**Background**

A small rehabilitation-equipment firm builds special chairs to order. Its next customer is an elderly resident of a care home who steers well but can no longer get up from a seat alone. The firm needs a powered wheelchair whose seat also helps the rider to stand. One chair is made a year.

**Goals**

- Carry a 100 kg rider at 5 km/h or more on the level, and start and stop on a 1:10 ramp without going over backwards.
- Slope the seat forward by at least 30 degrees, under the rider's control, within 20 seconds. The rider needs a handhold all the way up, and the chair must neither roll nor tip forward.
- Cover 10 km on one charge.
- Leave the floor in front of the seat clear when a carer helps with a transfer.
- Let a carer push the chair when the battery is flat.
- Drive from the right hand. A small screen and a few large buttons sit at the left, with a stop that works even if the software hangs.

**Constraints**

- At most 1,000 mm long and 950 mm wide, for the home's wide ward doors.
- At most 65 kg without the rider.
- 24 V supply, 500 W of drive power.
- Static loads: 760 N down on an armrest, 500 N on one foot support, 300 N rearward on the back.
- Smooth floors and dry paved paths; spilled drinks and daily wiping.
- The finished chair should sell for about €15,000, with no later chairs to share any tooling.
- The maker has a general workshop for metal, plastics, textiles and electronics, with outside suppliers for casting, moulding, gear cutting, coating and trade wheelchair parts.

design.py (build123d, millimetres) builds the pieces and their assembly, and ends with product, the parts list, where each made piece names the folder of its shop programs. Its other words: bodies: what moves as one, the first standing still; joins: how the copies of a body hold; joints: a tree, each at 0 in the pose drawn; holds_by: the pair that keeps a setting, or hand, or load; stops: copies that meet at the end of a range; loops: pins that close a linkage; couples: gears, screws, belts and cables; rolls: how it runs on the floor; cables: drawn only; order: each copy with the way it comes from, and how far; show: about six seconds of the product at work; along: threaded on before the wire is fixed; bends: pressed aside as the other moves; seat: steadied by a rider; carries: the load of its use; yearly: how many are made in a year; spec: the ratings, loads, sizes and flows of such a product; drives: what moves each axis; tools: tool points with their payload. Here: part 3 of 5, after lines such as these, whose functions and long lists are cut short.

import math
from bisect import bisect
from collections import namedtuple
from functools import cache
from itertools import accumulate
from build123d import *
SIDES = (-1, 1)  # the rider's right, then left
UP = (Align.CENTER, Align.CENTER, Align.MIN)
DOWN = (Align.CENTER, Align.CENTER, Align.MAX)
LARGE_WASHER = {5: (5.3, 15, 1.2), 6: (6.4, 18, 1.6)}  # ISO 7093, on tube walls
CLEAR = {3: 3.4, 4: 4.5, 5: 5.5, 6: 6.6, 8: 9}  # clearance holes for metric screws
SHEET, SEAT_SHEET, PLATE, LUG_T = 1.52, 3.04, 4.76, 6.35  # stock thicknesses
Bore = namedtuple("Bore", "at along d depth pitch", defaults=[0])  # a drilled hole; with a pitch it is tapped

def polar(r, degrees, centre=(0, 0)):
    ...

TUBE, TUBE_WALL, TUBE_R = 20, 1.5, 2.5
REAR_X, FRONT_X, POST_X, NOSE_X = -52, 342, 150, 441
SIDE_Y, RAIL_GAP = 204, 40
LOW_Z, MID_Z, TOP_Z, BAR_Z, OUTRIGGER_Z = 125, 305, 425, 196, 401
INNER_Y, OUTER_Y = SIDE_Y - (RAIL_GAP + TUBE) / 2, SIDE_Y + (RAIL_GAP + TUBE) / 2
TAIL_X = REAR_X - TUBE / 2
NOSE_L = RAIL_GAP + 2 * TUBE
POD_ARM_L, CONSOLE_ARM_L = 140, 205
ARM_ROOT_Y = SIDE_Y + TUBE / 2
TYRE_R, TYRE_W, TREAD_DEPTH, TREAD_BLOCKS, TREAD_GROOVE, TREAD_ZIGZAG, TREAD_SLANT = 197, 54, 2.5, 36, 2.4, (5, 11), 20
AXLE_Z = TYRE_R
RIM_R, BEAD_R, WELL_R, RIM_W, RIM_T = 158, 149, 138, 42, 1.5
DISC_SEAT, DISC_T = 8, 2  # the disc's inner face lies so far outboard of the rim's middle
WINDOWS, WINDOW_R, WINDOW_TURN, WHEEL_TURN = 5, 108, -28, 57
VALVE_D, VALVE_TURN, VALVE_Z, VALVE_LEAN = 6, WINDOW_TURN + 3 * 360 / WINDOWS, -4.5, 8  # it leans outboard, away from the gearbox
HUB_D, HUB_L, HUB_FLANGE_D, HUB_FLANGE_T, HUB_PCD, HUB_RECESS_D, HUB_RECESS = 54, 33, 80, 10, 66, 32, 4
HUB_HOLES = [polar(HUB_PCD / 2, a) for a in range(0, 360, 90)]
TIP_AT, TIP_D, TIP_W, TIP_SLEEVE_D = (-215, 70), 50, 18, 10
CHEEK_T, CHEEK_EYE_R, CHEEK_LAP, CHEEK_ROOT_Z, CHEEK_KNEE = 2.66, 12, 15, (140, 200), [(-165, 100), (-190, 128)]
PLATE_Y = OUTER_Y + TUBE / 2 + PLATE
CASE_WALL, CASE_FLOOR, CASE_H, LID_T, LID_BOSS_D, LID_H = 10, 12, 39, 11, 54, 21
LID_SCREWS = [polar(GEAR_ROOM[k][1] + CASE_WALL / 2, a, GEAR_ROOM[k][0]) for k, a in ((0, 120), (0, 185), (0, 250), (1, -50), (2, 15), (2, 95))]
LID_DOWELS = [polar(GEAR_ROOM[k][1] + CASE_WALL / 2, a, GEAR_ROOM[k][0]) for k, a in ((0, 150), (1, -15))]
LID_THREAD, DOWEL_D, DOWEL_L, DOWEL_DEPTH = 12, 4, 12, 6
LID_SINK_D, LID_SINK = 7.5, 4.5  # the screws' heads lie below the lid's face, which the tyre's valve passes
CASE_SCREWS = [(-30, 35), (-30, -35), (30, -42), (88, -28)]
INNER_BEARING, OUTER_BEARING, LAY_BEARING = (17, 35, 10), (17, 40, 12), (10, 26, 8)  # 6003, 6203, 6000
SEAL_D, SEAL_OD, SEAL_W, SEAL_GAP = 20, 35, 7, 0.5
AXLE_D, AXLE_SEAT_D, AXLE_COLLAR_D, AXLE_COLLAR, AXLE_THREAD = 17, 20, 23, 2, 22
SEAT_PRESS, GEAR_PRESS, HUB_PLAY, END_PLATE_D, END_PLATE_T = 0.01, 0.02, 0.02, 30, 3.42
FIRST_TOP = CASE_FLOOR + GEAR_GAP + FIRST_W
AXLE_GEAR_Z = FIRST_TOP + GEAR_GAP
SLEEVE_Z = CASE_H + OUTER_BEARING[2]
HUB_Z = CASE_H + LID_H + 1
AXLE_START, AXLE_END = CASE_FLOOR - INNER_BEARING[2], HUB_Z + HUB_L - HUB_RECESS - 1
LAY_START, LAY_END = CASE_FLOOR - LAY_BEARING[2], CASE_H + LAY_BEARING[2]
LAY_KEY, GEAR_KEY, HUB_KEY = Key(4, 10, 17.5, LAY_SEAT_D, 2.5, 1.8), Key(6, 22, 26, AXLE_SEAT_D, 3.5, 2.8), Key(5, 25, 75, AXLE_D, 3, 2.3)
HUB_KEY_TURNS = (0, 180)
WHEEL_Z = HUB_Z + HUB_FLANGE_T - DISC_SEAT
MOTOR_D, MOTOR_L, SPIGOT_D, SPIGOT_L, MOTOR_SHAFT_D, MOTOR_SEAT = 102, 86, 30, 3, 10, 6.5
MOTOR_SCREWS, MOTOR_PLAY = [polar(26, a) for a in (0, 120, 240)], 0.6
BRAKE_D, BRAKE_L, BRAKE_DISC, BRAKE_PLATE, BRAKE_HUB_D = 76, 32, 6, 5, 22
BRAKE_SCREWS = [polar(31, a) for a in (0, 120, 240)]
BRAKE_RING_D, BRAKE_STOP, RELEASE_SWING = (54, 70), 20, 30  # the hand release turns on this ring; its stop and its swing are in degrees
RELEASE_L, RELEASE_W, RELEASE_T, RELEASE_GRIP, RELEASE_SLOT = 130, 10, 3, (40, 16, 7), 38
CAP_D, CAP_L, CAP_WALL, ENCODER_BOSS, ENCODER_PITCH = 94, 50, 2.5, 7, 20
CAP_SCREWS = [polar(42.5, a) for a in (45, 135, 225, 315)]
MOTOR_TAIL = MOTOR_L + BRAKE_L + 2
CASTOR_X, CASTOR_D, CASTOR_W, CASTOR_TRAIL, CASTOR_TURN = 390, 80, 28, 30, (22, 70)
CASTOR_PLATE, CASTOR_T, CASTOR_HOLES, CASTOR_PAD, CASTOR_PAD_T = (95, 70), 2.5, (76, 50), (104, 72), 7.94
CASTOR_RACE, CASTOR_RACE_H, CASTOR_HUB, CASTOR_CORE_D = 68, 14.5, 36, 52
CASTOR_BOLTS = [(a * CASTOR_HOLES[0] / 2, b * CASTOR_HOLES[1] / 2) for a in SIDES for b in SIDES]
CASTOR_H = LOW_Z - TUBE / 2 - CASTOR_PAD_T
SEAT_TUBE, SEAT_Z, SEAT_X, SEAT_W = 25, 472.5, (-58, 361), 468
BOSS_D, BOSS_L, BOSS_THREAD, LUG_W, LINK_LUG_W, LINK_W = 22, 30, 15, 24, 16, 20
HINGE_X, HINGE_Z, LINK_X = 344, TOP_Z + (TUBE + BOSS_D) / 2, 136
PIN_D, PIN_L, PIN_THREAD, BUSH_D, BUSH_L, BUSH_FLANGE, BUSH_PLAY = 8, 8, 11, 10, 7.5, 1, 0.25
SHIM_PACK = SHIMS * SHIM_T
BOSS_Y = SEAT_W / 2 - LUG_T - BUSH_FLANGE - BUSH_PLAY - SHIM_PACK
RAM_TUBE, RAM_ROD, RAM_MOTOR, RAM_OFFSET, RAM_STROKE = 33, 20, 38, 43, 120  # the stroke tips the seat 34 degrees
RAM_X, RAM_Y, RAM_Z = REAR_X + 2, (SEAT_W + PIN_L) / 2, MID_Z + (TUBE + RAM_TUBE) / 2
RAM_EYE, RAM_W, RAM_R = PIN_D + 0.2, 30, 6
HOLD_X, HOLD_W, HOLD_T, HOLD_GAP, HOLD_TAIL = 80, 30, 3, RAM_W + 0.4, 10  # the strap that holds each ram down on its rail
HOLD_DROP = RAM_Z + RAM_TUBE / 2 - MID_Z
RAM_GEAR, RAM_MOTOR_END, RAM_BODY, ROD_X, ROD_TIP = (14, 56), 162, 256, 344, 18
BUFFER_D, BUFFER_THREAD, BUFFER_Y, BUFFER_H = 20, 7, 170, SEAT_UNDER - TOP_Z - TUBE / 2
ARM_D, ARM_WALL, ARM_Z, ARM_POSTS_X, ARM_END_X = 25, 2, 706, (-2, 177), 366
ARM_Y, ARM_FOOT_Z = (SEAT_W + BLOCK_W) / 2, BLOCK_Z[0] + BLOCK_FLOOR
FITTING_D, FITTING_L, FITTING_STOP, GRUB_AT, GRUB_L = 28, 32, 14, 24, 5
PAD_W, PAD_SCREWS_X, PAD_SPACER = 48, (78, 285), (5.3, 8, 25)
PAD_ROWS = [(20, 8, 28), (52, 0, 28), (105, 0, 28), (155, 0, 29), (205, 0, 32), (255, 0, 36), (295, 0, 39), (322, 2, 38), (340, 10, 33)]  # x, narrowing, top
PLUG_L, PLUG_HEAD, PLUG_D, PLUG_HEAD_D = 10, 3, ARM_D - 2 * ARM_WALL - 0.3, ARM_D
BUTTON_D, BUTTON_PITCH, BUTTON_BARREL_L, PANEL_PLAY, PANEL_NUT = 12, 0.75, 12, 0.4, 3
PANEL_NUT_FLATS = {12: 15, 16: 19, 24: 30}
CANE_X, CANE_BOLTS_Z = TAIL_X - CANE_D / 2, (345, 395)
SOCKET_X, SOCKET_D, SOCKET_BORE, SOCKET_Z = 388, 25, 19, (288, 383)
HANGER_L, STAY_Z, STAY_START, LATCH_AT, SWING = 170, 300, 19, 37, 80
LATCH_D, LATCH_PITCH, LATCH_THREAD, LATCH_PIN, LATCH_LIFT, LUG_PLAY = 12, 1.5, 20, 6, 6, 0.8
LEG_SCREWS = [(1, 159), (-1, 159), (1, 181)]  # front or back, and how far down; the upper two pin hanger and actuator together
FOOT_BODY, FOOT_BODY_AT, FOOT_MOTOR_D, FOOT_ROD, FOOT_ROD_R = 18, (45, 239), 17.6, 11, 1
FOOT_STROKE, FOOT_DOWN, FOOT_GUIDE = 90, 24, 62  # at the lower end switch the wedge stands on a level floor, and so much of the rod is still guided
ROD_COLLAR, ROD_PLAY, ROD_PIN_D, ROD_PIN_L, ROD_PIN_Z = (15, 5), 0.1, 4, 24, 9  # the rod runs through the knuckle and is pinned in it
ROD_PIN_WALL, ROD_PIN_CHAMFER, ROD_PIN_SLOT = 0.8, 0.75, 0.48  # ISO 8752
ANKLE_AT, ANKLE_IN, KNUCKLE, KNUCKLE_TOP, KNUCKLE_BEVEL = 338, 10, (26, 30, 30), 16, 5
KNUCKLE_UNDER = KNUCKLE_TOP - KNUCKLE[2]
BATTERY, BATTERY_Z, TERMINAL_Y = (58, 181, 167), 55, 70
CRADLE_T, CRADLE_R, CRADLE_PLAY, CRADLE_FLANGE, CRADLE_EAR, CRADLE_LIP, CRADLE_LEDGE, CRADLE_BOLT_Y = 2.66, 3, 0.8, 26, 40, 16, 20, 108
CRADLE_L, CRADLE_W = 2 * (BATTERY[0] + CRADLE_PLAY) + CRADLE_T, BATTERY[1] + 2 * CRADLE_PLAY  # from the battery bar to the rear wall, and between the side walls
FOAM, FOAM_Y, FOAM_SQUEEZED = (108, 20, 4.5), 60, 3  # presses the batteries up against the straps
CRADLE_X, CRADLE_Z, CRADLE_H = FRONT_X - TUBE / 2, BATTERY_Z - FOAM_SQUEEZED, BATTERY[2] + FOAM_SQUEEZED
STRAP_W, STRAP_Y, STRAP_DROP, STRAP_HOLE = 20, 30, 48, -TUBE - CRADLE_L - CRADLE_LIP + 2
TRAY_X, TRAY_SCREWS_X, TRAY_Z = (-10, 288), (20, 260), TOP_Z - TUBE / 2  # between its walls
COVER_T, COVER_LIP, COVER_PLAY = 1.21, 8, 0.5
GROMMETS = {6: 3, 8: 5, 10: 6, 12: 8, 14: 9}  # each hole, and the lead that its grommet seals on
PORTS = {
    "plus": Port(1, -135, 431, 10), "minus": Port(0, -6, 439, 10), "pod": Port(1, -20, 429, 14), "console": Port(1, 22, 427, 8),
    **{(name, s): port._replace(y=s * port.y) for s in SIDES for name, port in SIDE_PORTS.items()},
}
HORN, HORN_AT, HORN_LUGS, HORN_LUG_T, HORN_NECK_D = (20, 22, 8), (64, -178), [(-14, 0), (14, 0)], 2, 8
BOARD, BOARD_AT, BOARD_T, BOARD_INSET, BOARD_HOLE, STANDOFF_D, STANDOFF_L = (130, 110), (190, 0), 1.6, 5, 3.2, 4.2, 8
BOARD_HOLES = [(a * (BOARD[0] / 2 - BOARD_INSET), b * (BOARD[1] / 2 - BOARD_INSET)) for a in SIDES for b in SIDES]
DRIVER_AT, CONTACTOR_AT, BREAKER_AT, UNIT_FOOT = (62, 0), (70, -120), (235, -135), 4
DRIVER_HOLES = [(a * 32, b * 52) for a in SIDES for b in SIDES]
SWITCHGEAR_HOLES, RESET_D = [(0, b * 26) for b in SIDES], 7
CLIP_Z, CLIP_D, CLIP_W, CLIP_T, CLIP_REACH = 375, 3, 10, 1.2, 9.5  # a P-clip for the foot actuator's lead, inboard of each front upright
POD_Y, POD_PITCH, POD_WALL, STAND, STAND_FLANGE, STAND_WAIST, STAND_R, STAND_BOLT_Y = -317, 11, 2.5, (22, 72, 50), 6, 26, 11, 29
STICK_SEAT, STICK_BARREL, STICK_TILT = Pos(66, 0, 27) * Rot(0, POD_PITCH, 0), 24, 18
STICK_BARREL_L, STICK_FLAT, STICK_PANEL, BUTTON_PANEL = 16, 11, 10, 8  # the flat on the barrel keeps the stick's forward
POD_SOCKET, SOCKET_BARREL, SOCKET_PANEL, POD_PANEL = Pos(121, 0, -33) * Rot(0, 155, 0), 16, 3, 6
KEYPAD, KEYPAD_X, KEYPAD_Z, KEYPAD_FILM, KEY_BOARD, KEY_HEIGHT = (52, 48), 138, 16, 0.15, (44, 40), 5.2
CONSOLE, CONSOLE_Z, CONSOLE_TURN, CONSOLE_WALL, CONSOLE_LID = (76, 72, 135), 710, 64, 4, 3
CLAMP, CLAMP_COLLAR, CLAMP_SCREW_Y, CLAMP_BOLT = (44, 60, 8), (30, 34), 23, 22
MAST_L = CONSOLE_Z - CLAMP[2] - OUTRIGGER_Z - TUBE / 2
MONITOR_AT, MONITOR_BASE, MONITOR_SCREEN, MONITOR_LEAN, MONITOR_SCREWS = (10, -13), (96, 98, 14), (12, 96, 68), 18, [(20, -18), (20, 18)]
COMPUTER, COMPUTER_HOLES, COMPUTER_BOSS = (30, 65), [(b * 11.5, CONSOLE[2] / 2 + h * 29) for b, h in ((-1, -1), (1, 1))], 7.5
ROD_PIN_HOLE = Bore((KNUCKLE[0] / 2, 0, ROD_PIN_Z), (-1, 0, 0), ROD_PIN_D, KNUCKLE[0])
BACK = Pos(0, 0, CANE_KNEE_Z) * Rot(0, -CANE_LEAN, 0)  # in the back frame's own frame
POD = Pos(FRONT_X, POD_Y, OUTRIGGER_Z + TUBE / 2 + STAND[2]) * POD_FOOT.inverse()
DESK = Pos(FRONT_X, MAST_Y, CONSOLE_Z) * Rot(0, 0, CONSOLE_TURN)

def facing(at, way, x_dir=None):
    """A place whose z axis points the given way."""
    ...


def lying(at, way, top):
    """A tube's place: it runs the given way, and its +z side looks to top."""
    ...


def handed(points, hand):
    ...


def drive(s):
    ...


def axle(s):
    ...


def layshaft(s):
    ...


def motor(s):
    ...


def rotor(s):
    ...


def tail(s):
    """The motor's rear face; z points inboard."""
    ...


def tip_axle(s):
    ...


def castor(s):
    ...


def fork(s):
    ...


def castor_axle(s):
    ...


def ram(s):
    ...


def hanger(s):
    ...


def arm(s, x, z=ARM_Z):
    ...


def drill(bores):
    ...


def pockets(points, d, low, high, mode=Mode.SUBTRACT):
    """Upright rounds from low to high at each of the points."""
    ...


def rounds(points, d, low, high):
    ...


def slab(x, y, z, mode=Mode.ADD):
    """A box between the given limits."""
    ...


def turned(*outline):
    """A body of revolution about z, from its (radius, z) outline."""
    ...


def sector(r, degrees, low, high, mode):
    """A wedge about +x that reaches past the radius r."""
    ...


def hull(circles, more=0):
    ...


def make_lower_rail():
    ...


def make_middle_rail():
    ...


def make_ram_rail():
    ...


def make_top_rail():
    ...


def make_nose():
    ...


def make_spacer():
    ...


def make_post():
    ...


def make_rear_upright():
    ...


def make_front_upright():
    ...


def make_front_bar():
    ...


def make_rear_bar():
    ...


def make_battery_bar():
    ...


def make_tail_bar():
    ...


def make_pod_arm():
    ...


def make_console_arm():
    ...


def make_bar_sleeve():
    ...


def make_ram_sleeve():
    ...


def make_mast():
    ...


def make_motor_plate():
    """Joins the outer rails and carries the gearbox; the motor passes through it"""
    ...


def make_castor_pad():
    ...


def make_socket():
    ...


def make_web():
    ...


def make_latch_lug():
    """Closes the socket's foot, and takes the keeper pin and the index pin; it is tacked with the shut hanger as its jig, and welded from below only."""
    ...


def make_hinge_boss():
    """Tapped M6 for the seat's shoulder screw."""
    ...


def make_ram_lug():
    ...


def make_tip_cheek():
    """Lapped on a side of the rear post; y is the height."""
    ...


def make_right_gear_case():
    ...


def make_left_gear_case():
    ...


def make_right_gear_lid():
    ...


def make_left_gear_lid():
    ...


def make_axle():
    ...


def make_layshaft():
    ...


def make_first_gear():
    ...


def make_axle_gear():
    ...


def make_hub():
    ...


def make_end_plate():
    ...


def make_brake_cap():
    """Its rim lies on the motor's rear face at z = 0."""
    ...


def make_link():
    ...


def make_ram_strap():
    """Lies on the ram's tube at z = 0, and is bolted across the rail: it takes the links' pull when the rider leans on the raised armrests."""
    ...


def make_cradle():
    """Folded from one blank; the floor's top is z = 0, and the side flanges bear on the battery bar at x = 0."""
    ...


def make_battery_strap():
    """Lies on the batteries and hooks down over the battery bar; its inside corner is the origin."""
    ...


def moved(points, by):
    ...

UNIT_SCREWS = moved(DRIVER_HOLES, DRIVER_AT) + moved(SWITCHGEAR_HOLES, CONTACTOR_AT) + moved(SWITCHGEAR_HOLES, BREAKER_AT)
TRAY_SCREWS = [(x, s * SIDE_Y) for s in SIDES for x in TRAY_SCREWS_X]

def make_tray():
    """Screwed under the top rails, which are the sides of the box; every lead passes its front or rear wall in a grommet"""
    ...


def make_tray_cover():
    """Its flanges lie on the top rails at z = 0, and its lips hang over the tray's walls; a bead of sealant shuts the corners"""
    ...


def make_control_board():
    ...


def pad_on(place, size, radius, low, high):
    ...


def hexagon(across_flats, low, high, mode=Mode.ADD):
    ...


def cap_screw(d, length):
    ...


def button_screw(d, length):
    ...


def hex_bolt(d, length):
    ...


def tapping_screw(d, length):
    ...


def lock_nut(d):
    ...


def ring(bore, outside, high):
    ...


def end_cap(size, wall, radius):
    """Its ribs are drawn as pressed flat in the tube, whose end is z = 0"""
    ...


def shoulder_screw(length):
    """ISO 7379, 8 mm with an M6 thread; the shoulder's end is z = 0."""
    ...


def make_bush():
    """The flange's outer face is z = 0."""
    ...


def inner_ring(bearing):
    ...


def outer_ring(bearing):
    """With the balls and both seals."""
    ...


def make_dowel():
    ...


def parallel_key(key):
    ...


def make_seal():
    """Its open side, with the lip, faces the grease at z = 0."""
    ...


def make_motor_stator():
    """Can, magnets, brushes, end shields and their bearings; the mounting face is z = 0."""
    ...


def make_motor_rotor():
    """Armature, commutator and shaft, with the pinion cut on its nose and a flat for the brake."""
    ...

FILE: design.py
def make_brake_body():
    """Coil body with its armature plate, its spacer ring and the lever's stop; z = 0 lies on the motor."""
    with BuildPart() as body:
        add(ring(BRAKE_RING_D[0], BRAKE_D, BRAKE_DISC))
        sector(BRAKE_D / 2, BRAKE_STOP, 0, BRAKE_DISC, Mode.INTERSECT)
        add(ring(*BRAKE_RING_D, BRAKE_DISC))
        add(turned((BRAKE_HUB_D / 2 + 0.5, BRAKE_DISC), (BRAKE_D / 2 - 0.5, BRAKE_DISC), (BRAKE_D / 2 - 0.5, BRAKE_DISC + BRAKE_PLATE), (BRAKE_D / 2, BRAKE_DISC + BRAKE_PLATE), (BRAKE_D / 2, BRAKE_L - 1), (BRAKE_D / 2 - 1, BRAKE_L), (BRAKE_HUB_D / 2 + 0.5, BRAKE_L)))
        pockets(BRAKE_SCREWS, 4.3, 0, BRAKE_L)
    return body.part


def make_brake_lever():
    """Its cam ring lifts the armature plate off the disc, and stays at either end of its swing; the cams and the switch are left out"""
    long, wide, thick = RELEASE_GRIP
    with BuildPart() as lever:
        rounds([(0, 0)], BRAKE_D, 0.1, BRAKE_DISC - 0.1)
        slab((long / 2 - RELEASE_L, 0), (-RELEASE_W / 2, RELEASE_W / 2), [(BRAKE_DISC + s * RELEASE_T) / 2 for s in SIDES])
        add(pad_on(Pos(long / 2 - RELEASE_L, 0, BRAKE_DISC / 2), (long, wide), 6, -thick / 2, thick / 2))
        pockets([(0, 0)], BRAKE_RING_D[1] + 0.2, 0, BRAKE_DISC)
        sector(BRAKE_D / 2, BRAKE_STOP + RELEASE_SWING, 0, BRAKE_DISC, Mode.SUBTRACT)
    return lever.part


def make_brake_disc():
    r = MOTOR_SHAFT_D / 2
    with BuildPart() as disc:
        add(turned((r, 1), (BRAKE_HUB_D / 2, 1), (BRAKE_HUB_D / 2, 0.05), (26, 0.05), (26, BRAKE_DISC - 0.05), (BRAKE_HUB_D / 2, BRAKE_DISC - 0.05), (BRAKE_HUB_D / 2, 18), (r, 18)))
        slab((r - 1, r + 1), (-3, 3), (1, 18))
    return disc.part


def make_encoder():
    with BuildPart() as board:
        Box(18, ENCODER_PITCH + 8, BOARD_T, align=UP)
        slab((-2.5, 2.5), (-2.5, 2.5), (-1, 0))
        pockets([(0, s * ENCODER_PITCH / 2) for s in SIDES], 3.2, 0, BOARD_T)
    return board.part


def valve_seat():
    return Rot(0, 0, VALVE_TURN) * facing((WELL_R, 0, VALVE_Z), (-1, 0, 0))


def make_wheel_disc():
    """Pressed disc in a rolled rim; the rim's middle is z = 0."""
    half, t, inner = RIM_W / 2, RIM_T, WELL_R - RIM_T
    face = [(HUB_D / 2 + 0.1, DISC_SEAT + DISC_T), (60, DISC_SEAT + DISC_T), (72, 18), (96, 18), (inner, 1)]
    rim = [(WELL_R, 7), (BEAD_R, 13), (BEAD_R, half - t), (RIM_R, half - t), (RIM_R, half), (BEAD_R - t, half), (BEAD_R - t, 14), (inner, 8)]
    spots = [Rot(0, 0, WINDOW_TURN + k * 360 / WINDOWS) * Pos(WINDOW_R, 0, 0) for k in range(WINDOWS)]

    def scallop(more):
        with BuildPart() as cup:
            for z, a, b in ((5 - more, 22 + more, 35 + more), (21, 36 + more, 52 + more)):
                with BuildSketch(Plane.XY.offset(z)):
                    with Locations((4, 0)):
                        Ellipse(a, b)
            loft()
        return cup.part

    def flute(more):
        with BuildPart() as rib:
            with Locations(Pos(100, 0, 23) * Rot(0, 112, 0)):
                Cylinder(10 + more, 50, align=UP)
            fillet(rib.edges().filter_by(GeomType.CIRCLE), 7 + more)
        return Pos(-8 - more, 0, 3) * rib.part

    def dents(more):
        return [spot * scallop(more) for spot in spots] + [Rot(0, 0, WINDOW_TURN + (k + 0.5) * 360 / WINDOWS) * flute(more) for k in range(WINDOWS)]

    def under(depth):
        with BuildPart() as solid:
            with BuildSketch(Plane.XZ) as outline:
                with BuildLine():
                    Polyline(*[(r, z - depth) for r, z in face], (inner, -half), (face[0][0], -half), close=True)
                make_face()
                for (r, _), radius in zip(face[1:4], (8, 12, 45)):
                    fillet(outline.vertices().filter_by(lambda v: abs(v.X - r) < 0.01), radius)
            revolve(axis=Axis.Z)
        return solid.part

    with BuildPart() as wheel:
        add(under(0) - dents(0))
        with Locations(*[Rot(0, 0, 45 + 90 * k) * along_x(34, DISC_SEAT + DISC_T - 6) for k in range(len(HUB_HOLES))]):
            Cone(7, 10, 33, align=UP)  # beads between the screws
        add(under(DISC_T) - dents(DISC_T), mode=Mode.SUBTRACT)
        with BuildSketch() as windows:
            with Locations(*spots):
                Ellipse(13, 27)
                with Locations((9, 0)):
                    Circle(8)
        extrude(windows.sketch, half, both=True, mode=Mode.SUBTRACT)
        add(turned(*rim, *[(r, -z) for r, z in rim[::-1]]))
        pockets(HUB_HOLES, CLEAR[6], 0, half)
        with Locations(valve_seat() * Rot(VALVE_LEAN, 0, 0)):
            Cylinder(VALVE_D / 2, 8, mode=Mode.SUBTRACT)
    return wheel.part


def make_tyre():
    r, bead = TYRE_W / 2, RIM_W / 2 - RIM_T
    middle = TYRE_R - r
    (near, far), half, floor = TREAD_ZIGZAG, math.pi * TYRE_R / TREAD_BLOCKS, TYRE_R - TREAD_DEPTH - 2
    with BuildPart() as groove:  # one pitch of the zigzag, and the slanted groove that runs from its point over the shoulder
        with BuildSketch(Plane.YZ.offset(floor)):
            zigzag = [(-half, near), (0, far), (half, near)]
            Polygon(*[(y, z - TREAD_GROOVE / 2) for y, z in zigzag], *[(y, z + TREAD_GROOVE / 2) for y, z in zigzag[::-1]], align=None)
        extrude(amount=2 * TREAD_DEPTH + 2)
        with BuildSketch(Plane(Pos(middle, 0, far) * Rot(90 - TREAD_SLANT, 0, 0) * Pos(0, -far, 0))):
            Polygon(*[polar(r - TREAD_DEPTH - 0.4, a) for a in (26, 46, 66)], *[polar(r + 5, a) for a in (66, 46, 19)], align=None)
        extrude(amount=TREAD_GROOVE / 2, both=True)
    rows = [groove.part, Rot(0, 0, 180 / TREAD_BLOCKS) * groove.part.mirror(Plane.XY)]
    with BuildPart() as tyre:
        with BuildSketch(Plane.XZ):
            with Locations((middle, 0)):
                Circle(r)
            Rectangle(2 * RIM_R + 1, TYRE_W, mode=Mode.SUBTRACT)
            with Locations((BEAD_R, 0)):
                Rectangle(12, 2 * bead, align=(Align.MIN, Align.CENTER))
                Rectangle(20, 2 * bead - 12, align=(Align.MIN, Align.CENTER), mode=Mode.SUBTRACT)
            with Locations((middle, 0)):
                Circle(r - 6, mode=Mode.SUBTRACT)
        revolve(axis=Axis.Z)
        add([Rot(0, 0, (k + 0.2) * 360 / TREAD_BLOCKS) * row for k in range(TREAD_BLOCKS) for row in rows], mode=Mode.SUBTRACT)
        stem, patch = VALVE_D / 2 - 0.1, WELL_R - BEAD_R - 2
        with Locations(valve_seat() * Rot(VALVE_LEAN, 0, 0)):  # the inner tube's valve and its patch
            add(turned((0, patch - 1), (stem, patch - 1), (stem, 20), (4.5, 20), (4.5, 31), (3.5, 33), (0, 33)))
        with Locations(valve_seat() * Pos(0, VALVE_Z, patch)):
            Box(20, 2 * bead - 6, 3, align=DOWN)
    return tyre.part


def make_castor_plate():
    under = -CASTOR_T - CASTOR_RACE_H - CASTOR_T - 0.2
    with BuildPart() as plate:
        add(pad_on(Location(), CASTOR_PLATE, 6, -CASTOR_T, 0))
        with Locations(*CASTOR_BOLTS):
            Hole(CLEAR[6] / 2)
        add(turned((0, -1), (CASTOR_RACE / 2 - 7, -1), (CASTOR_RACE / 2 - 7, -CASTOR_T), (CASTOR_RACE / 2 - 3, -CASTOR_T - 6), (5, -CASTOR_T - 6), (5, under), (9, under), (7, under - 2.5), (0, under - 2.5)))
    return plate.part


def make_castor_fork():
    top, low, r = -CASTOR_T - CASTOR_RACE_H, CASTOR_D / 2 - CASTOR_H, CASTOR_RACE / 2
    with BuildPart() as part:
        with BuildSketch(Plane.XY.offset(top)):  # a flat crown, cut square behind
            add(hull([((0, 0), r), ((CASTOR_TRAIL + 14, 0), CASTOR_HUB / 2 + CASTOR_T + 4)]))
        extrude(amount=-CASTOR_T)
        with BuildSketch(Plane.XZ) as cheek:
            with BuildLine():
                Polyline((CASTOR_TRAIL + 13, low), (CASTOR_TRAIL + 11, top - 1), (4 - r * 0.85, top - 1), (-18, top - 12), polar(13, 215, (CASTOR_TRAIL, low)))
                CenterArc((CASTOR_TRAIL, low), 13, 215, 145)
            make_face()
        for s in SIDES:
            extrude(Pos(0, s * CASTOR_HUB / 2, 0) * cheek.sketch, CASTOR_T, dir=(0, s, 0))
        slab((CASTOR_TRAIL + 11, 3 * r), (-r, r), (top - CASTOR_T, top), Mode.SUBTRACT)
        add(turned((5.1, top), (r, top), (r, top + 4), (r - 3, top + CASTOR_RACE_H - 6.1), (5.1, top + CASTOR_RACE_H - 6.1)))
        pockets([(0, 0)], 10.2, top - CASTOR_T, top)
        for s in SIDES:
            with Locations(facing((CASTOR_TRAIL, 0, low), (0, s, 0))):
                Cylinder(4, CASTOR_HUB / 2 + 1, align=UP)
            extrude(facing((CASTOR_TRAIL, s * (CASTOR_HUB / 2 + CASTOR_T), low), (0, s, 0)) * Face(Wire.make_polygon([polar(7.5, 60 * k) for k in range(6)])), 5)
    return part.part


def make_castor_core():
    r, half, hub = CASTOR_CORE_D / 2, CASTOR_W / 2, CASTOR_HUB / 2 - 0.2
    side = [(4.1, hub), (12, hub), (12, half), (17, half), (17, half - 5), (r - 5, half - 5), (r - 5, half), (r, half)]
    with BuildPart() as core:
        add(turned(*side, *[(a, -z) for a, z in side[::-1]]))
        with PolarLocations(r - 8, 8):
            Box(8, 3, CASTOR_W - 2)
    return core.part


def make_castor_tread():
    with BuildPart() as tread:
        Cylinder(CASTOR_D / 2, CASTOR_W)
        fillet(tread.edges().filter_by(GeomType.CIRCLE), 8)
        Cylinder(CASTOR_CORE_D / 2, CASTOR_W, mode=Mode.SUBTRACT)
    return tread.part


def make_tip_sleeve():
    return turned(*[(r, s * TUBE / 2) for r, s in ((3.1, -1), (TIP_SLEEVE_D / 2, -1), (TIP_SLEEVE_D / 2, 1), (3.1, 1))])


def make_tip_wheel():
    r, half, hub = TIP_D / 2, TIP_W / 2, TUBE / 2 - 0.25
    side = [(TIP_SLEEVE_D / 2 + 0.1, hub), (9, hub), (9, half - 4), (r - 7, half - 4), (r - 7, half), (r, half)]
    with BuildPart() as wheel:
        add(turned(*side, *[(a, -z) for a, z in side[::-1]]))
        fillet(wheel.edges().filter_by(GeomType.CIRCLE).group_by(SortBy.RADIUS)[-1], 4)
    return wheel.part


def along_x(x, z=0):
    return facing((x, 0, z), (1, 0, 0))


def make_ram_housing():
    """Gearbox and extruded tube; the rear pin is the origin, and the rod leaves along +x."""
    half = RAM_TUBE / 2
    with BuildPart() as housing:
        with BuildSketch(Plane.YZ.offset(RAM_GEAR[0])):
            with Locations((0, -half)):
                RectangleRounded(RAM_MOTOR + 4, half + RAM_OFFSET + RAM_MOTOR / 2 + 2, 12, align=(Align.CENTER, Align.MIN))
        extrude(amount=RAM_GEAR[1] - RAM_GEAR[0])
        with BuildSketch(Plane.YZ.offset(RAM_GEAR[1])):
            RectangleRounded(RAM_W, RAM_TUBE, RAM_R)
            with GridLocations(RAM_W, 16, 2, 2):
                Circle(1.5, mode=Mode.SUBTRACT)
        extrude(amount=RAM_BODY - RAM_GEAR[1] - 10)
        add(pad_on(along_x(RAM_BODY), (RAM_TUBE, RAM_TUBE + 2), 7, -10, 0))
        with BuildSketch(Plane.XZ):
            Circle(RAM_ROD / 2)
            Rectangle(RAM_GEAR[0], RAM_ROD, align=(Align.MIN, Align.CENTER))
            Circle(PIN_D / 2 + 0.05, mode=Mode.SUBTRACT)
        extrude(amount=RAM_ROD / 2, both=True)
        slab((-RAM_ROD, RAM_GEAR[0] - 1), (-LUG_T / 2 - 0.15, LUG_T / 2 + 0.15), (-half, half), Mode.SUBTRACT)
        with Locations(along_x(RAM_GEAR[1])):
            Cylinder(RAM_ROD / 2 + 0.1, RAM_BODY, align=UP, mode=Mode.SUBTRACT)
    return housing.part


def make_ram_motor():
    r, long = RAM_MOTOR / 2, RAM_MOTOR_END - RAM_GEAR[1] - 6
    return turned((0, 0), (r, 0), (r, long), (0, long))


def make_ram_end_bell():
    r = RAM_MOTOR / 2
    return turned((0, 0), (r, 0), (r, 4), (r - 2, 6), (7, 6), (5, 9), (0, 9))


def make_ram_rod():
    """Its pin is the origin; the link swings in its slot."""
    with BuildPart() as rod:
        with Locations(along_x(ROD_TIP)):
            Cylinder(RAM_ROD / 2, ROD_X - RAM_X - RAM_GEAR[1] - RAM_STROKE + ROD_TIP, align=DOWN)
        chamfer(rod.edges().group_by(Axis.X)[-1], 1.5)
        slab((-44, ROD_TIP), (-PIN_L / 2, PIN_L / 2), (-RAM_ROD, RAM_ROD), Mode.SUBTRACT)
        drill([Bore((0, RAM_ROD / 2, 0), (0, -1, 0), PIN_D + 0.1, RAM_ROD)])
    return rod.part


def make_buffer():
    r = BUFFER_D / 2
    return turned((0, BUFFER_THREAD), (3, BUFFER_THREAD), (3, 0), (r, 0), (r, BUFFER_H - 2), (r - 2, BUFFER_H), (0, BUFFER_H))


def fitting_grubs(through):
    return [(0, -GRUB_AT), (GRUB_AT - 6 * through, 0)]


def tube_fitting(through):
    """Elbow or tee for 25 mm tube; the arm tube runs along x, the post comes from below. The tee's grub screws sit at +y; bolts cross the elbow in their place."""
    r, bore = FITTING_D / 2, ARM_D / 2 + 0.05
    spots = fitting_grubs(through)
    with BuildPart() as fitting:
        if through:
            with Locations(along_x(0)):
                Cylinder(r, 2 * FITTING_L - 10)
            Cylinder(r - 0.2, FITTING_L, align=DOWN)
        else:
            with BuildLine() as path:
                Polyline((0, 0, -FITTING_L), (0, 0, 0), (FITTING_L, 0, 0))
            with BuildSketch(Plane.XY.offset(-FITTING_L)):
                Circle(r)
                Circle(r - 4, mode=Mode.SUBTRACT)
            sweep(path=path.wire(), transition=Transition.RIGHT)
        for x, z in spots:
            with Locations(facing((x, bore - 2, z), (0, 1, 0))):
                Cylinder(4.5, GRUB_L + 1.5, align=UP)
        with Locations(along_x(-FITTING_L if through else FITTING_STOP)):
            Cylinder(bore, 2 * FITTING_L, align=UP, mode=Mode.SUBTRACT)
        pockets([(0, 0)], 2 * bore, -FITTING_L, -FITTING_STOP)
        if through:
            pockets([(0, 0)], FITTING_D - 8, -FITTING_L, 0)
        drill([Bore((x, bore + GRUB_L, z), (0, -1, 0), *((5, GRUB_L + 1) if through else (CLEAR[5], 2 * FITTING_D))) for x, z in spots])
    return fitting.part

def make_arm_pad():
    """Skinned foam on a rigid base; the arm tube's axis is the x axis."""
    low, front = 10, PAD_ROWS[-1][0]
    with BuildPart() as pad:
        for x, narrow, top in PAD_ROWS:
            with BuildSketch(Plane.YZ.offset(x)) as outline:
                with Locations((0, low)):
                    Rectangle(PAD_W - narrow, top - low, align=(Align.CENTER, Align.MIN))
                fillet(outline.vertices().group_by(Axis.Y)[-1], 6)
        loft()
        with Locations(along_x(0)):
            Cylinder(ARM_D / 2, front, align=UP, mode=Mode.SUBTRACT)
        for x in ARM_POSTS_X:
            with Locations(along_x(x)):
                Cylinder(FITTING_D / 2 + 0.3, 2 * FITTING_L + 2, mode=Mode.SUBTRACT)
        pockets([(x, 0) for x in PAD_SCREWS_X], 5, low, 25)
    return pad.part


@cache
def make_button_body(d=BUTTON_D):
    r, rim = d / 2, d / 2 + 2.5
    with BuildPart() as body:
        add(turned((0, -16), (r - 1, -16), (r - 1, -BUTTON_BARREL_L), (r, -BUTTON_BARREL_L), (r, 0), (rim, 0), (rim, 1.5), (rim - 1.5, 3.5), (5.6, 3.5), (5.6, 2), (6.4, 2), (6.4, 1), (0, 1)))
        for s in SIDES:
            slab((s * 2.3, s * 2.8), (-1.1, 1.1), (-20, -16))
    return body.part


@cache
def make_button_cap(wide=0):
    """A wide cap stands clear of the body by more than its travel."""
    with BuildPart() as cap:
        rounds([(0, 0)], 11, 1, 8)
        if wide:
            rounds([(0, 0)], wide, 7, 12)
        fillet(cap.edges().group_by(Axis.Z)[-1], 3.5)
        rounds([(0, 0)], 12.6, 1, 2)
    return cap.part


def panel_nut(d):
    with BuildPart() as nut:
        hexagon(PANEL_NUT_FLATS[d], 0, PANEL_NUT)
        pockets([(0, 0)], d, 0, PANEL_NUT)
    return nut.part


def make_latch_body():
    with BuildPart() as body:
        rounds([(0, 0)], LATCH_D, -LATCH_THREAD, 0)
        hexagon(14, 0, 7)
        pockets([(0, 0)], LATCH_PIN + 0.06, -LATCH_THREAD, 7)
    return body.part


def make_latch_knob():
    tip, r = -LATCH_THREAD - LATCH_LIFT, LATCH_PIN / 2
    return turned((0, tip), (r - 0.5, tip), (r, tip + 0.5), (r, 7), (6, 7), (7, 22), (12.5, 24), (12.5, 27), (8, 30), (0, 31))


def make_foot_actuator_body():
    """Its round end, with the motor and the rod's guide, stands inside the hanger; z counts as along the leg."""
    half, top, bottom = FOOT_BODY / 2, *FOOT_BODY_AT
    rod = FOOT_ROD / 2 + 0.1
    with BuildPart() as body:
        add(pad_on(Location(), (FOOT_BODY, FOOT_BODY), 1.5, -bottom, -HANGER_L))
        rounds([(0, 0)], FOOT_MOTOR_D, -HANGER_L, -top)
        add(pad_on(Location(), (2 * rod, 2 * rod), FOOT_ROD_R, -bottom, FOOT_STROKE + FOOT_GUIDE - bottom), mode=Mode.SUBTRACT)
        drill([Bore((s * half, 0, -at), (-s, 0, 0), 3, half - rod) for s, at in LEG_SCREWS])
    return body.part


def make_foot_actuator_rod():
    """The footplate's hinge lies at z = 0."""
    with BuildPart() as rod:
        add(pad_on(Location(), (FOOT_ROD, FOOT_ROD), FOOT_ROD_R, KNUCKLE_UNDER, ANKLE_AT - FOOT_BODY_AT[1] + FOOT_DOWN + FOOT_GUIDE))
        drill([ROD_PIN_HOLE])
    return rod.part


def make_rod_collar():
    wide, high = ROD_COLLAR
    with BuildPart() as collar:
        add(pad_on(Location(), (wide, wide), 3, 0, high))
        add(pad_on(Location(), (FOOT_ROD, FOOT_ROD), FOOT_ROD_R, 0, high), mode=Mode.SUBTRACT)
    return collar.part


def make_rod_pin():
    """Slotted, and drawn as pressed into its hole; its slot faces -y."""
    with BuildPart() as pin:
        with Locations((0, 0, -ROD_PIN_L / 2)):
            Cylinder(ROD_PIN_D / 2, ROD_PIN_L)
            chamfer(pin.edges().filter_by(GeomType.CIRCLE), ROD_PIN_CHAMFER, 0.5 * ROD_PIN_WALL)
            Cylinder(ROD_PIN_D / 2 - ROD_PIN_WALL, ROD_PIN_L, mode=Mode.SUBTRACT)
        with Locations((0, -ROD_PIN_D / 2, -ROD_PIN_L / 2)):
            Box(ROD_PIN_SLOT, ROD_PIN_D, ROD_PIN_L, mode=Mode.SUBTRACT)
    return pin.part


def make_battery():
    with BuildPart() as battery:
        add(pad_on(Location(), BATTERY[:2], 4, 0, BATTERY[2]))
        rounds([(0, s * TERMINAL_Y) for s in SIDES], 10, BATTERY[2], BATTERY[2] + 8)
    return battery.part


@cache
def make_terminal_boot():
    """Covers the terminal and its lug; the cable leaves along +y."""
    with BuildPart() as boot:
        add(pad_on(Pos(0, 6, 0), (22, 40), 8, 0, 16))
        fillet(boot.edges().group_by(Axis.Z)[-1], 4)
        pockets([(0, 0)], 10, 0, 8)
        drill([Bore((0, 26, 9), (0, -1, 0), 7, 22)])
    return boot.part


def make_motor_driver():
    with BuildPart() as driver:
        Box(76, 116, UNIT_FOOT, align=UP)
        slab((-38, 38), (-44, 44), (0, 22))
        with Locations(*[(x, 0, 22) for x in range(-18, 19, 6)]):
            Box(2, 88, 12, align=UP)
        for s in SIDES:
            slab((s * 24, s * 38), (-36, 36), (22, 32))  # terminal strips
        pockets(DRIVER_HOLES, CLEAR[4], 0, UNIT_FOOT)
    return driver.part


def switchgear(high):
    with BuildPart() as unit:
        add(pad_on(Location(), (18, 64), 6, 0, UNIT_FOOT))
        add(pad_on(Location(), (36, 36), 3, 0, high))
        for s in SIDES:
            with Locations(facing((s * 18, 0, 16), (s, 0, 0))):
                Cylinder(3, 8, align=UP)  # terminal studs
        pockets(SWITCHGEAR_HOLES, CLEAR[4], 0, UNIT_FOOT)
    return unit.part


def make_contactor():
    return switchgear(38)


def make_breaker():
    """Its reset button points down through the tray."""
    with BuildPart() as breaker:
        add(switchgear(28))
        rounds([(0, 0)], RESET_D, -8, 0)
    return breaker.part


def make_horn():
    """Hangs under the tray at z = 0; its lead leaves by the neck that stands through the tray."""
    with BuildPart() as horn:
        add(pad_on(Location(), HORN[:2], 2, -HORN[2], 0))
        add(pad_on(Location(), (2 * HORN_LUGS[1][0] + 7, 8), 3, -HORN_LUG_T, 0))
        rounds([(0, 0)], HORN_NECK_D, 0, SHEET + 1)
        pockets(HORN_LUGS, 3.2, -HORN_LUG_T, 0)
        pockets([(0, 0)], 4, -HORN[2], 2 - HORN[2])
    return horn.part


def make_stick_base():
    """The gimbal's centre is the origin, in the panel's face."""
    r = STICK_BARREL / 2
    with BuildPart() as base:
        add(turned((0, -26), (r - 1.5, -26), (r - 1.5, -STICK_BARREL_L), (r, -STICK_BARREL_L), (r, 0), (21, 0), (21, 2), (6, 2), (0, -3)))
        slab((STICK_FLAT, r), (-r, r), (-STICK_BARREL_L, 0), Mode.SUBTRACT)
        Sphere(7.05, mode=Mode.SUBTRACT)
    return base.part


def make_stick():
    with BuildPart() as stick:
        Sphere(7)
        with BuildSketch(Plane.XZ):
            with BuildLine():
                grip = Spline((21, 16), (12, 22), (8.5, 32), (8, 44), (6.5, 50), (0, 52), tangents=((-1, 0.6), (-1, 0)))
                Polyline(grip @ 1, (0, 0), (3, 0), (3, 14), (21, 14), grip @ 0)
            make_face()
        revolve(axis=Axis.Z)
    return stick.part


def make_stick_boot():
    folds = [(21, 2), (14, 5), (20, 8), (13, 11), (17, 14)]
    return turned(*folds, *[(r - 2.5, z) for r, z in folds[::-1]])


def grommet(bore, hole, wall):
    r, neck, lip, high = bore / 2 + 0.05, hole / 2, min(hole / 6, 1.8), hole / 4
    return turned((r, high), (neck, high), (neck + lip, 0), (neck, 0), (neck, -wall), (neck + lip, -wall), (neck, -wall - high), (r, -wall - high))


def tray_grommet(hole):
    return grommet(GROMMETS[hole], hole, SHEET)


def make_lead_clip():
    """Drawn shut; its screw is the z axis, and the lead runs along y at -x."""
    r = CLIP_D / 2 + CLIP_T
    with BuildPart() as clip:
        with BuildSketch(Plane.XZ):
            with Locations((-CLIP_REACH, 0)):
                Rectangle(CLIP_REACH + CLIP_W / 2, 2 * CLIP_T, align=(Align.MIN, Align.MIN))
            with Locations((-CLIP_REACH, r)):
                Circle(r)
                Circle(CLIP_D / 2, mode=Mode.SUBTRACT)
        extrude(amount=CLIP_W / 2, both=True)
        pockets([(0, 0)], 4.4, 0, 2 * CLIP_T)
    return clip.part


def make_charge_socket():
    """GX16: its flange lies behind the panel at z = 0."""
    r = SOCKET_BARREL / 2
    with BuildPart() as socket:
        add(turned((0, -7.5), (r, -7.5), (r, -2.5), (9.5, -2.5), (9.5, 0), (r, 0), (r, 11.5), (6.6, 11.5), (6.6, 1), (0, 1)))
        rounds([polar(3.8, a) for a in (0, 120, 240)], 2, -12, 9)
    return socket.part


def monitor_hinge():
    return Pos(18 - MONITOR_BASE[0] / 2, 0, MONITOR_BASE[2] - 4) * Rot(0, MONITOR_LEAN, 0)


def make_monitor_case():
    """A screen that leans back on a flat foot."""
    thick, wide, high = MONITOR_SCREEN
    screws = moved(MONITOR_SCREWS, [-v for v in MONITOR_AT])
    with BuildPart() as case:
        add(pad_on(Location(), MONITOR_BASE[:2], 5, 0, MONITOR_BASE[2]))
        chamfer(case.edges().group_by(Axis.Z)[-1], 4)
        add(pad_on(monitor_hinge(), (thick, wide), 3, 0, high))
        with BuildSketch(Plane.XZ):
            Polygon((-26, 10), (2, 10), (-14, 46), align=None)
        extrude(amount=wide / 2 - 4, both=True)
        add(monitor_hinge() * make_monitor_glass(), mode=Mode.SUBTRACT)
        pockets(screws, CLEAR[4], 0, MONITOR_BASE[2])
        pockets(screws, 9, 5, MONITOR_BASE[2])
    return case.part


def make_monitor_glass():
    thick, wide, high = MONITOR_SCREEN
    with BuildPart() as glass:
        slab((-thick / 2, 1 - thick / 2), (5 - wide / 2, wide / 2 - 5), (10, high - 4))
    return glass.part


def make_computer():
    with BuildPart() as board:
        add(pad_on(Pos(0, CONSOLE[2] / 2, 0), COMPUTER, 3, 0, BOARD_T))
        for x, y, high in (((-6, 6), (58, 70), 1.5), ((-15, -8), (44, 55), 3.5), ((9, 14), (46, 88), 8)):
            slab(x, y, (BOARD_T, BOARD_T + high))
        pockets(COMPUTER_HOLES, 3.2, 0, BOARD_T)
    return board.part


@cache
def cable_tie(tube_d, lead_d, square=False):
    """Drawn round a tube on the z axis and a lead that lies beside it at +x."""
    corners = [(polar((tube_d / 2 - TUBE_R) * math.sqrt(2), a), TUBE_R) for a in (45, 135, 225, 315)]
    loop = [*(corners if square else [((0, 0), tube_d / 2)]), (((tube_d + lead_d) / 2 + 0.5, 0), lead_d / 2 + 0.5)]
    with BuildPart() as tie:
        extrude(hull(loop, 1), 1.8, both=True)
        extrude(hull(loop), 1.8, both=True, mode=Mode.SUBTRACT)
        slab((-2.5, 2.5), (tube_d / 2 + 0.5, tube_d / 2 + 4.5), (-2.5, 2.5))
    return tie.part


if __name__ == "__main__":
    X, Y, Z, AFT, BELOW = (1, 0, 0), (0, 1, 0), (0, 0, 1), (-1, 0, 0), (0, 0, -1)

    def each(part, *places):
        return [place * part for place in places]

    def both(part, *places):
        """Copies on the right, then on the left; each place is a function of the side, and may give a list."""
        spots = [place(s) for s in SIDES for place in places]
        return each(part, *[place for spot in spots for place in (spot if isinstance(spot, list) else [spot])])

    def spread(place, points, z=0, flip=False):
        return [place * Pos(x, y, z) * Rot(180 * flip, 0, 0) for x, y in points]

    def outward(s, x, y, z):
        return facing((x, s * y, z), (0, s, 0))

    def inward(s, x, y, z):
        return facing((x, s * y, z), (0, -s, 0))

    def upright(s, x, y, z, thickness):
        """A plate in the XZ plane, with its middle at y."""
        return Pos(x, s * y + thickness / 2, z) * Rot(90, 0, 0)

    def behind(place, panel):
        return place * Pos(0, 0, -panel - PANEL_NUT)

    def turn_left(s):
        return Rot(0, 0, 90 + 90 * s)

    def wheel(s):
        return axle(s) * Pos(0, 0, WHEEL_Z)

    def lay(s, z):
        return layshaft(s) * Pos(0, 0, z)

    def grubs(s, x, through):
        return [arm(s, x) * facing((dx, ARM_D / 2 + GRUB_L, dz), Y) for dx, dz in fitting_grubs(through)]

    def ports(hole):
        return [facing((TRAY_X[port.wall] + SIDES[port.wall] * SHEET, port.y, port.z), (SIDES[port.wall], 0, 0)) for port in PORTS.values() if port.hole == hole]

    back = Pos(CANE_X, 0, 0) * BACK
    cradle = Pos(CRADLE_X, 0, CRADLE_Z)
    cells = [cradle * Pos(-(CRADLE_L + CRADLE_T) / 2 - s * BATTERY[0] / 2, 0, FOAM_SQUEEZED) for s in SIDES]  # front, rear
    straps = [Pos(FRONT_X + TUBE / 2, s * STRAP_Y, BATTERY_Z + BATTERY[2]) for s in SIDES]
    tray, board_z = Pos(0, 0, TRAY_Z), STANDOFF_L - SHEET
    stand = Pos(FRONT_X, POD_Y, OUTRIGGER_Z + TUBE / 2)
    stand_bolts = [(0, s * STAND_BOLT_Y) for s in SIDES]
    key_board = POD * Pos(KEYPAD_X, 0, KEYPAD_Z - KEY_HEIGHT - BOARD_T)
    lid = DESK * facing((CONSOLE[0] / 2, 0, 0), AFT, (0, -1, 0))
    monitor = DESK * Pos(*MONITOR_AT, CONSOLE[2])
    arm_buttons = [facing((ARM_END_X + PLUG_HEAD, s * ARM_Y, ARM_Z), X) for s in SIDES]
    link_y = SEAT_W / 2 + BUSH_PLAY
    encoder_z = CAP_L - CAP_WALL - ENCODER_BOSS - BOARD_T

    assembly = Compound(children=[
        *both(make_lower_rail(), lambda s: [Pos((REAR_X + NOSE_X - TUBE) / 2, s * y, LOW_Z) for y in (INNER_Y, OUTER_Y)]),  # Lower rail
        *both(make_middle_rail(), lambda s: Pos((REAR_X + POST_X) / 2, s * INNER_Y, MID_Z)),  # Middle rail
        *both(make_ram_rail(), lambda s: Pos((REAR_X + POST_X) / 2, s * OUTER_Y, MID_Z)),  # Ram rail
        *both(make_top_rail(), lambda s: lying(((REAR_X + FRONT_X) / 2, s * SIDE_Y, TOP_Z), X, BELOW)),  # Top rail
        *both(make_nose(), lambda s: lying((NOSE_X, s * SIDE_Y, LOW_Z), Y, Z)),  # Nose
        *both(make_spacer(), lambda s: [lying((x, s * SIDE_Y, z), Y, AFT) for x, z in ((REAR_X, LOW_Z), (FRONT_X, LOW_Z), (REAR_X, MID_Z))]),  # Spacer
        *both(make_post(), lambda s: [lying((x, s * y, (LOW_Z + MID_Z) / 2), Z, AFT) for x, y in ((POST_X, INNER_Y), (POST_X, OUTER_Y), (REAR_X, SIDE_Y))]),  # Post
        *both(make_rear_upright(), lambda s: lying((REAR_X, s * SIDE_Y, (MID_Z + TOP_Z) / 2), Z, AFT)),  # Rear upright
        *both(make_front_upright(), lambda s: lying((FRONT_X, s * SIDE_Y, (LOW_Z + TOP_Z) / 2), Z, AFT)),  # Front upright
        lying((FRONT_X, 0, TOP_Z), Y, AFT) * make_front_bar(),  # Front bar-1
        lying((REAR_X, 0, TOP_Z), Y, Z) * make_rear_bar(),  # Rear bar-1
        lying((FRONT_X, 0, BAR_Z), Y, X) * make_battery_bar(),  # Battery bar-1
        lying((REAR_X, 0, LOW_Z), Y, BELOW) * make_tail_bar(),  # Tail bar-1
        lying((FRONT_X, -ARM_ROOT_Y - POD_ARM_L / 2, OUTRIGGER_Z), (0, -1, 0), Z) * make_pod_arm(),  # Pod arm-1
        lying((FRONT_X, ARM_ROOT_Y + CONSOLE_ARM_L / 2, OUTRIGGER_Z), Y, Z) * make_console_arm(),  # Console arm-1
        *both(make_bar_sleeve(), lambda s: [*[Pos(REAR_X, s * SIDE_Y, z) for z in CANE_BOLTS_Z], lying((REAR_X, s * BUFFER_Y, TOP_Z), Z, X), Pos(FRONT_X, s * CRADLE_BOLT_Y, BAR_Z), lying((FRONT_X, POD_Y + s * STAND_BOLT_Y, OUTRIGGER_Z), Z, X)]),  # Bar sleeve
        *both(make_ram_sleeve(), lambda s: lying((HOLD_X, s * RAM_Y, MID_Z), Y, Z)),  # Ram sleeve
        *both(end_cap(TUBE, TUBE_WALL, TUBE_R), lambda s: [*[facing((TAIL_X, s * y, z), AFT) for z in (LOW_Z, MID_Z) for y in (INNER_Y, OUTER_Y)], outward(s, NOSE_X, SIDE_Y + NOSE_L / 2, LOW_Z)]),  # End cap
        outward(1, FRONT_X, ARM_ROOT_Y + CONSOLE_ARM_L, OUTRIGGER_Z) * end_cap(TUBE, TUBE_WALL, TUBE_R),  # End cap-11
        DESK * lying((0, 0, -CLAMP[2] - MAST_L / 2), Z, X) * make_mast(),  # Mast-1
        *both(make_motor_plate(), lambda s: upright(s, 0, PLATE_Y - PLATE / 2, AXLE_Z, PLATE)),  # Motor plate
        *both(make_castor_pad(), castor),  # Castor pad
        *both(make_web(), lambda s: upright(s, FRONT_X + TUBE / 2, SIDE_Y, SOCKET_Z[0], PLATE)),  # Web
        *both(make_socket(), lambda s: hanger(s) * lying((0, 0, sum(SOCKET_Z) / 2), Z, X)),  # Socket
        *both(make_latch_lug(), lambda s: hanger(s) * Pos(0, 0, SOCKET_Z[0] - PLATE)),  # Latch lug
        *both(make_hinge_boss(), lambda s: outward(s, HINGE_X, BOSS_Y - BOSS_L, HINGE_Z)),  # Hinge boss
        *both(make_ram_lug(), lambda s: ram(s) * Pos(0, -LUG_T / 2, 0) * Rot(-90, 0, 0)),  # Ram lug
        *both(make_tip_cheek(), lambda s: [upright(s, 0, SIDE_Y + k * (TUBE + CHEEK_T) / 2, 0, CHEEK_T) for k in SIDES]),  # Tip cheek
        *both(make_tip_sleeve(), tip_axle),  # Tip sleeve
        *both(make_tip_wheel(), tip_axle),  # Tip wheel
        *both(cap_screw(6, 35), lambda s: outward(s, TIP_AT[0], SIDE_Y + TUBE / 2 + CHEEK_T, TIP_AT[1])),  # Tip bolt
        *both(lock_nut(6), lambda s: inward(s, TIP_AT[0], SIDE_Y - TUBE / 2 - CHEEK_T, TIP_AT[1])),  # Tip nut
        drive(-1) * make_right_gear_case(),  # Right gear case-1
        drive(1) * make_left_gear_case(),  # Left gear case-1
        drive(-1) * Pos(0, 0, CASE_H) * make_right_gear_lid(),  # Right gear lid-1
        drive(1) * Pos(0, 0, CASE_H) * make_left_gear_lid(),  # Left gear lid-1
        *both(make_dowel(), lambda s: spread(drive(s), handed(LID_DOWELS, -s), CASE_H - DOWEL_DEPTH)),  # Dowel
        *both(cap_screw(4, 16), lambda s: spread(drive(s), handed(LID_SCREWS, -s), CASE_H + LID_T - LID_SINK)),  # Lid screw
        *both(cap_screw(6, 16), lambda s: spread(drive(s), handed(CASE_SCREWS, -s), -PLATE, True)),  # Case screw
        *both(make_motor_stator(), motor),  # Motor stator
        *both(make_motor_rotor(), rotor),  # Motor rotor
        *both(cap_screw(5, 14), lambda s: spread(motor(s), MOTOR_SCREWS, MOTOR_SEAT)),  # Motor screw
        *both(make_brake_body(), tail),  # Brake body
        *both(make_brake_lever(), lambda s: tail(s) * Rot(0, 0, s * RELEASE_SWING / 2)),  # Brake lever
        *both(make_brake_disc(), lambda s: rotor(s) * Pos(0, 0, -MOTOR_L) * Rot(180, 0, 0)),  # Brake disc
        *both(cap_screw(4, 40), lambda s: spread(tail(s), BRAKE_SCREWS, BRAKE_L)),  # Brake screw
        *both(turned((0, 0), (3, 0), (3, 2.5), (0, 2.5)), lambda s: tail(s) * Pos(0, 0, MOTOR_TAIL - MOTOR_L)),  # Encoder magnet
        *both(make_encoder(), lambda s: tail(s) * Pos(0, 0, encoder_z)),  # Encoder
        *both(tapping_screw(2.9, 9.5), lambda s: spread(tail(s), [(0, k * ENCODER_PITCH / 2) for k in SIDES], encoder_z, True)),  # Encoder screw
        *both(make_brake_cap(), tail),  # Brake cap
        *both(cap_screw(3, 55), lambda s: spread(tail(s), CAP_SCREWS, CAP_L)),  # Cap screw
        *both(make_layshaft(), layshaft),  # Layshaft
        *both(parallel_key(LAY_KEY), layshaft),  # Layshaft key
        *both(make_first_gear(), lambda s: lay(s, FIRST_TOP) * Rot(180, 0, 0)),  # First gear
        *both(inner_ring(LAY_BEARING), lambda s: [lay(s, LAY_START), lay(s, CASE_H)]),  # Layshaft bearing inner
        *both(outer_ring(LAY_BEARING), lambda s: [lay(s, LAY_START), lay(s, CASE_H)]),  # Layshaft bearing outer
        *both(make_axle(), axle),  # Axle
        *both(parallel_key(GEAR_KEY), axle),  # Gear key
        *both(make_axle_gear(), lambda s: axle(s) * Pos(0, 0, AXLE_GEAR_Z)),  # Axle gear
        *both(inner_ring(INNER_BEARING), lambda s: axle(s) * Pos(0, 0, AXLE_START)),  # Case bearing inner
        *both(outer_ring(INNER_BEARING), lambda s: axle(s) * Pos(0, 0, AXLE_START)),  # Case bearing outer
        *both(inner_ring(OUTER_BEARING), lambda s: axle(s) * Pos(0, 0, CASE_H)),  # Lid bearing inner
        *both(outer_ring(OUTER_BEARING), lambda s: axle(s) * Pos(0, 0, CASE_H)),  # Lid bearing outer
        *both(make_seal(), lambda s: drive(s) * Pos(0, 0, SLEEVE_Z + SEAL_GAP)),  # Axle seal
        *both(ring(AXLE_D, SEAL_D, HUB_Z - SLEEVE_Z), lambda s: axle(s) * Pos(0, 0, SLEEVE_Z)),  # Seal sleeve
        *both(parallel_key(HUB_KEY), lambda s: [axle(s) * Rot(0, 0, turn) for turn in HUB_KEY_TURNS]),  # Hub key
        *both(make_hub(), lambda s: axle(s) * Pos(0, 0, HUB_Z)),  # Hub
        *both(make_end_plate(), lambda s: axle(s) * Pos(0, 0, AXLE_END + 1)),  # End plate
        *both(hex_bolt(8, 20), lambda s: axle(s) * Pos(0, 0, AXLE_END + 1 + END_PLATE_T)),  # Axle bolt
        *both(make_wheel_disc(), wheel),  # Wheel disc
        *both(make_tyre(), wheel),  # Tyre
        *both(button_screw(6, 12), lambda s: spread(wheel(s), HUB_HOLES, DISC_SEAT + DISC_T)),  # Wheel screw
        *both(make_castor_plate(), castor),  # Castor plate
        *both(make_castor_fork(), fork),  # Castor fork
        *both(make_castor_core(), castor_axle),  # Castor core
        *both(make_castor_tread(), castor_axle),  # Castor tread
        *both(hex_bolt(6, 10), lambda s: spread(castor(s), CASTOR_BOLTS, -CASTOR_T, True)),  # Castor bolt
        cradle * make_cradle(),  # Cradle-1
        *both(ring(*LARGE_WASHER[6]), lambda s: facing((FRONT_X + TUBE / 2, s * CRADLE_BOLT_Y, BAR_Z), X)),  # Cradle washer
        *both(cap_screw(6, 35), lambda s: facing((FRONT_X + TUBE / 2 + LARGE_WASHER[6][2], s * CRADLE_BOLT_Y, BAR_Z), X)),  # Cradle bolt
        *both(lock_nut(6), lambda s: facing((CRADLE_X - CRADLE_T, s * CRADLE_BOLT_Y, BAR_Z), AFT)),  # Cradle nut
        *both(pad_on(Location(), FOAM[:2], 1, 0, FOAM[2]), lambda s: cradle * Pos(-(CRADLE_L + CRADLE_T) / 2, s * FOAM_Y, 0)),  # Battery foam
        *each(make_battery(), *cells),  # Battery
        *each(make_terminal_boot(), *[cell * Pos(0, s * TERMINAL_Y, BATTERY[2]) * turn_left(s) for cell, s in zip(cells, SIDES)]),  # Plus boot
        *each(make_terminal_boot(), *[cell * Pos(0, -s * TERMINAL_Y, BATTERY[2]) * turn_left(-s) for cell, s in zip(cells, SIDES)]),  # Minus boot
        *each(make_battery_strap(), *straps),  # Battery strap
        *each(tapping_screw(4.2, 9.5), *[strap * facing((CRADLE_T, 0, BAR_Z - BATTERY_Z - BATTERY[2]), X) for strap in straps]),  # Strap screw
        *each(button_screw(4, 12), *[strap * Pos(STRAP_HOLE, 0, CRADLE_T) for strap in straps]),  # Strap bolt
        *each(lock_nut(4), *[strap * facing((STRAP_HOLE, 0, -CRADLE_T), BELOW) for strap in straps]),  # Strap nut
        tray * Pos(0, 0, -SHEET) * make_tray(),  # Tray-1
        *each(tapping_screw(4.2, 9.5), *spread(tray, TRAY_SCREWS, -SHEET, True)),  # Tray screw
        *each(ring(3, STANDOFF_D, STANDOFF_L), *spread(tray, moved(BOARD_HOLES, BOARD_AT), -SHEET)),  # Standoff
        tray * Pos(*BOARD_AT, board_z) * make_control_board(),  # Control board-1
        *each(button_screw(3, 8), *spread(tray, moved(BOARD_HOLES, BOARD_AT), board_z + BOARD_T)),  # Board screw
        tray * Pos(*DRIVER_AT) * make_motor_driver(),  # Motor driver-1
        tray * Pos(*CONTACTOR_AT) * make_contactor(),  # Contactor-1
        tray * Pos(*BREAKER_AT) * make_breaker(),  # Breaker-1
        *each(tapping_screw(4.2, 9.5), *spread(tray, UNIT_SCREWS, UNIT_FOOT)),  # Unit screw
        *each(tray_grommet(6), *ports(6)),  # Thin grommet
        *each(tray_grommet(8), *ports(8)),  # Lead grommet
        *each(tray_grommet(10), *ports(10)),  # Battery grommet
        *each(tray_grommet(12), *ports(12)),  # Motor grommet
        *each(tray_grommet(14), *ports(14)),  # Pod grommet
        tray * Pos(*HORN_AT, -SHEET) * make_horn(),  # Horn-1
        *each(tapping_screw(2.9, 6.5), *spread(tray, moved(HORN_LUGS, HORN_AT), -SHEET - HORN_LUG_T, True)),  # Horn screw
        tray * Pos(0, 0, TUBE) * make_tray_cover(),  # Tray cover-1
        *each(tapping_screw(4.2, 9.5), *spread(tray, TRAY_SCREWS, TUBE + COVER_T)),  # Cover screw
        *both(make_lead_clip(), lambda s: inward(s, FRONT_X, SIDE_Y - TUBE / 2, CLIP_Z)),  # Lead clip
        *both(button_screw(4, 30), lambda s: outward(s, FRONT_X, SIDE_Y + TUBE / 2, CLIP_Z)),  # Clip screw
        *both(lock_nut(4), lambda s: inward(s, FRONT_X, SIDE_Y - TUBE / 2 - 2 * CLIP_T, CLIP_Z)),  # Clip nut
        *both(make_ram_housing(), ram),  # Ram housing
        *both(make_ram_motor(), lambda s: ram(s) * along_x(RAM_GEAR[1], RAM_OFFSET)),  # Ram motor
        *both(make_ram_end_bell(), lambda s: ram(s) * along_x(RAM_MOTOR_END - 6, RAM_OFFSET)),  # Ram end bell
        *both(make_ram_rod(), lambda s: Pos(ROD_X, s * RAM_Y, RAM_Z)),  # Ram rod
        *both(shoulder_screw(RAM_ROD), lambda s: [outward(s, x, RAM_Y - RAM_ROD / 2, RAM_Z) for x in (RAM_X, ROD_X)]),  # Ram pin
        *both(lock_nut(6), lambda s: [inward(s, x, RAM_Y - RAM_ROD / 2, RAM_Z) for x in (RAM_X, ROD_X)]),  # Ram nut
        *both(make_ram_strap(), lambda s: Pos(HOLD_X, s * RAM_Y, MID_Z + HOLD_DROP)),  # Ram strap
        *both(cap_screw(6, 45), lambda s: outward(s, HOLD_X, RAM_Y + HOLD_GAP / 2 + HOLD_T, MID_Z)),  # Ram strap bolt
        *both(lock_nut(6), lambda s: inward(s, HOLD_X, RAM_Y - HOLD_GAP / 2 - HOLD_T, MID_Z)),  # Ram strap nut
        *both(make_link(), lambda s: facing(((ROD_X + LINK_X) / 2, s * (link_y + BUSH_FLANGE), (RAM_Z + HINGE_Z) / 2), (0, s, 0), (LINK_X - ROD_X, 0, HINGE_Z - RAM_Z))),  # Link
        *both(make_bush(), lambda s: [outward(s, HINGE_X, BOSS_Y + SHIM_PACK + BUSH_PLAY, HINGE_Z), outward(s, LINK_X, link_y, HINGE_Z), outward(s, ROD_X, link_y, RAM_Z)]),  # Bush
        *both(shoulder_screw(PIN_L), lambda s: outward(s, LINK_X, SEAT_W / 2, HINGE_Z)),  # Seat pin
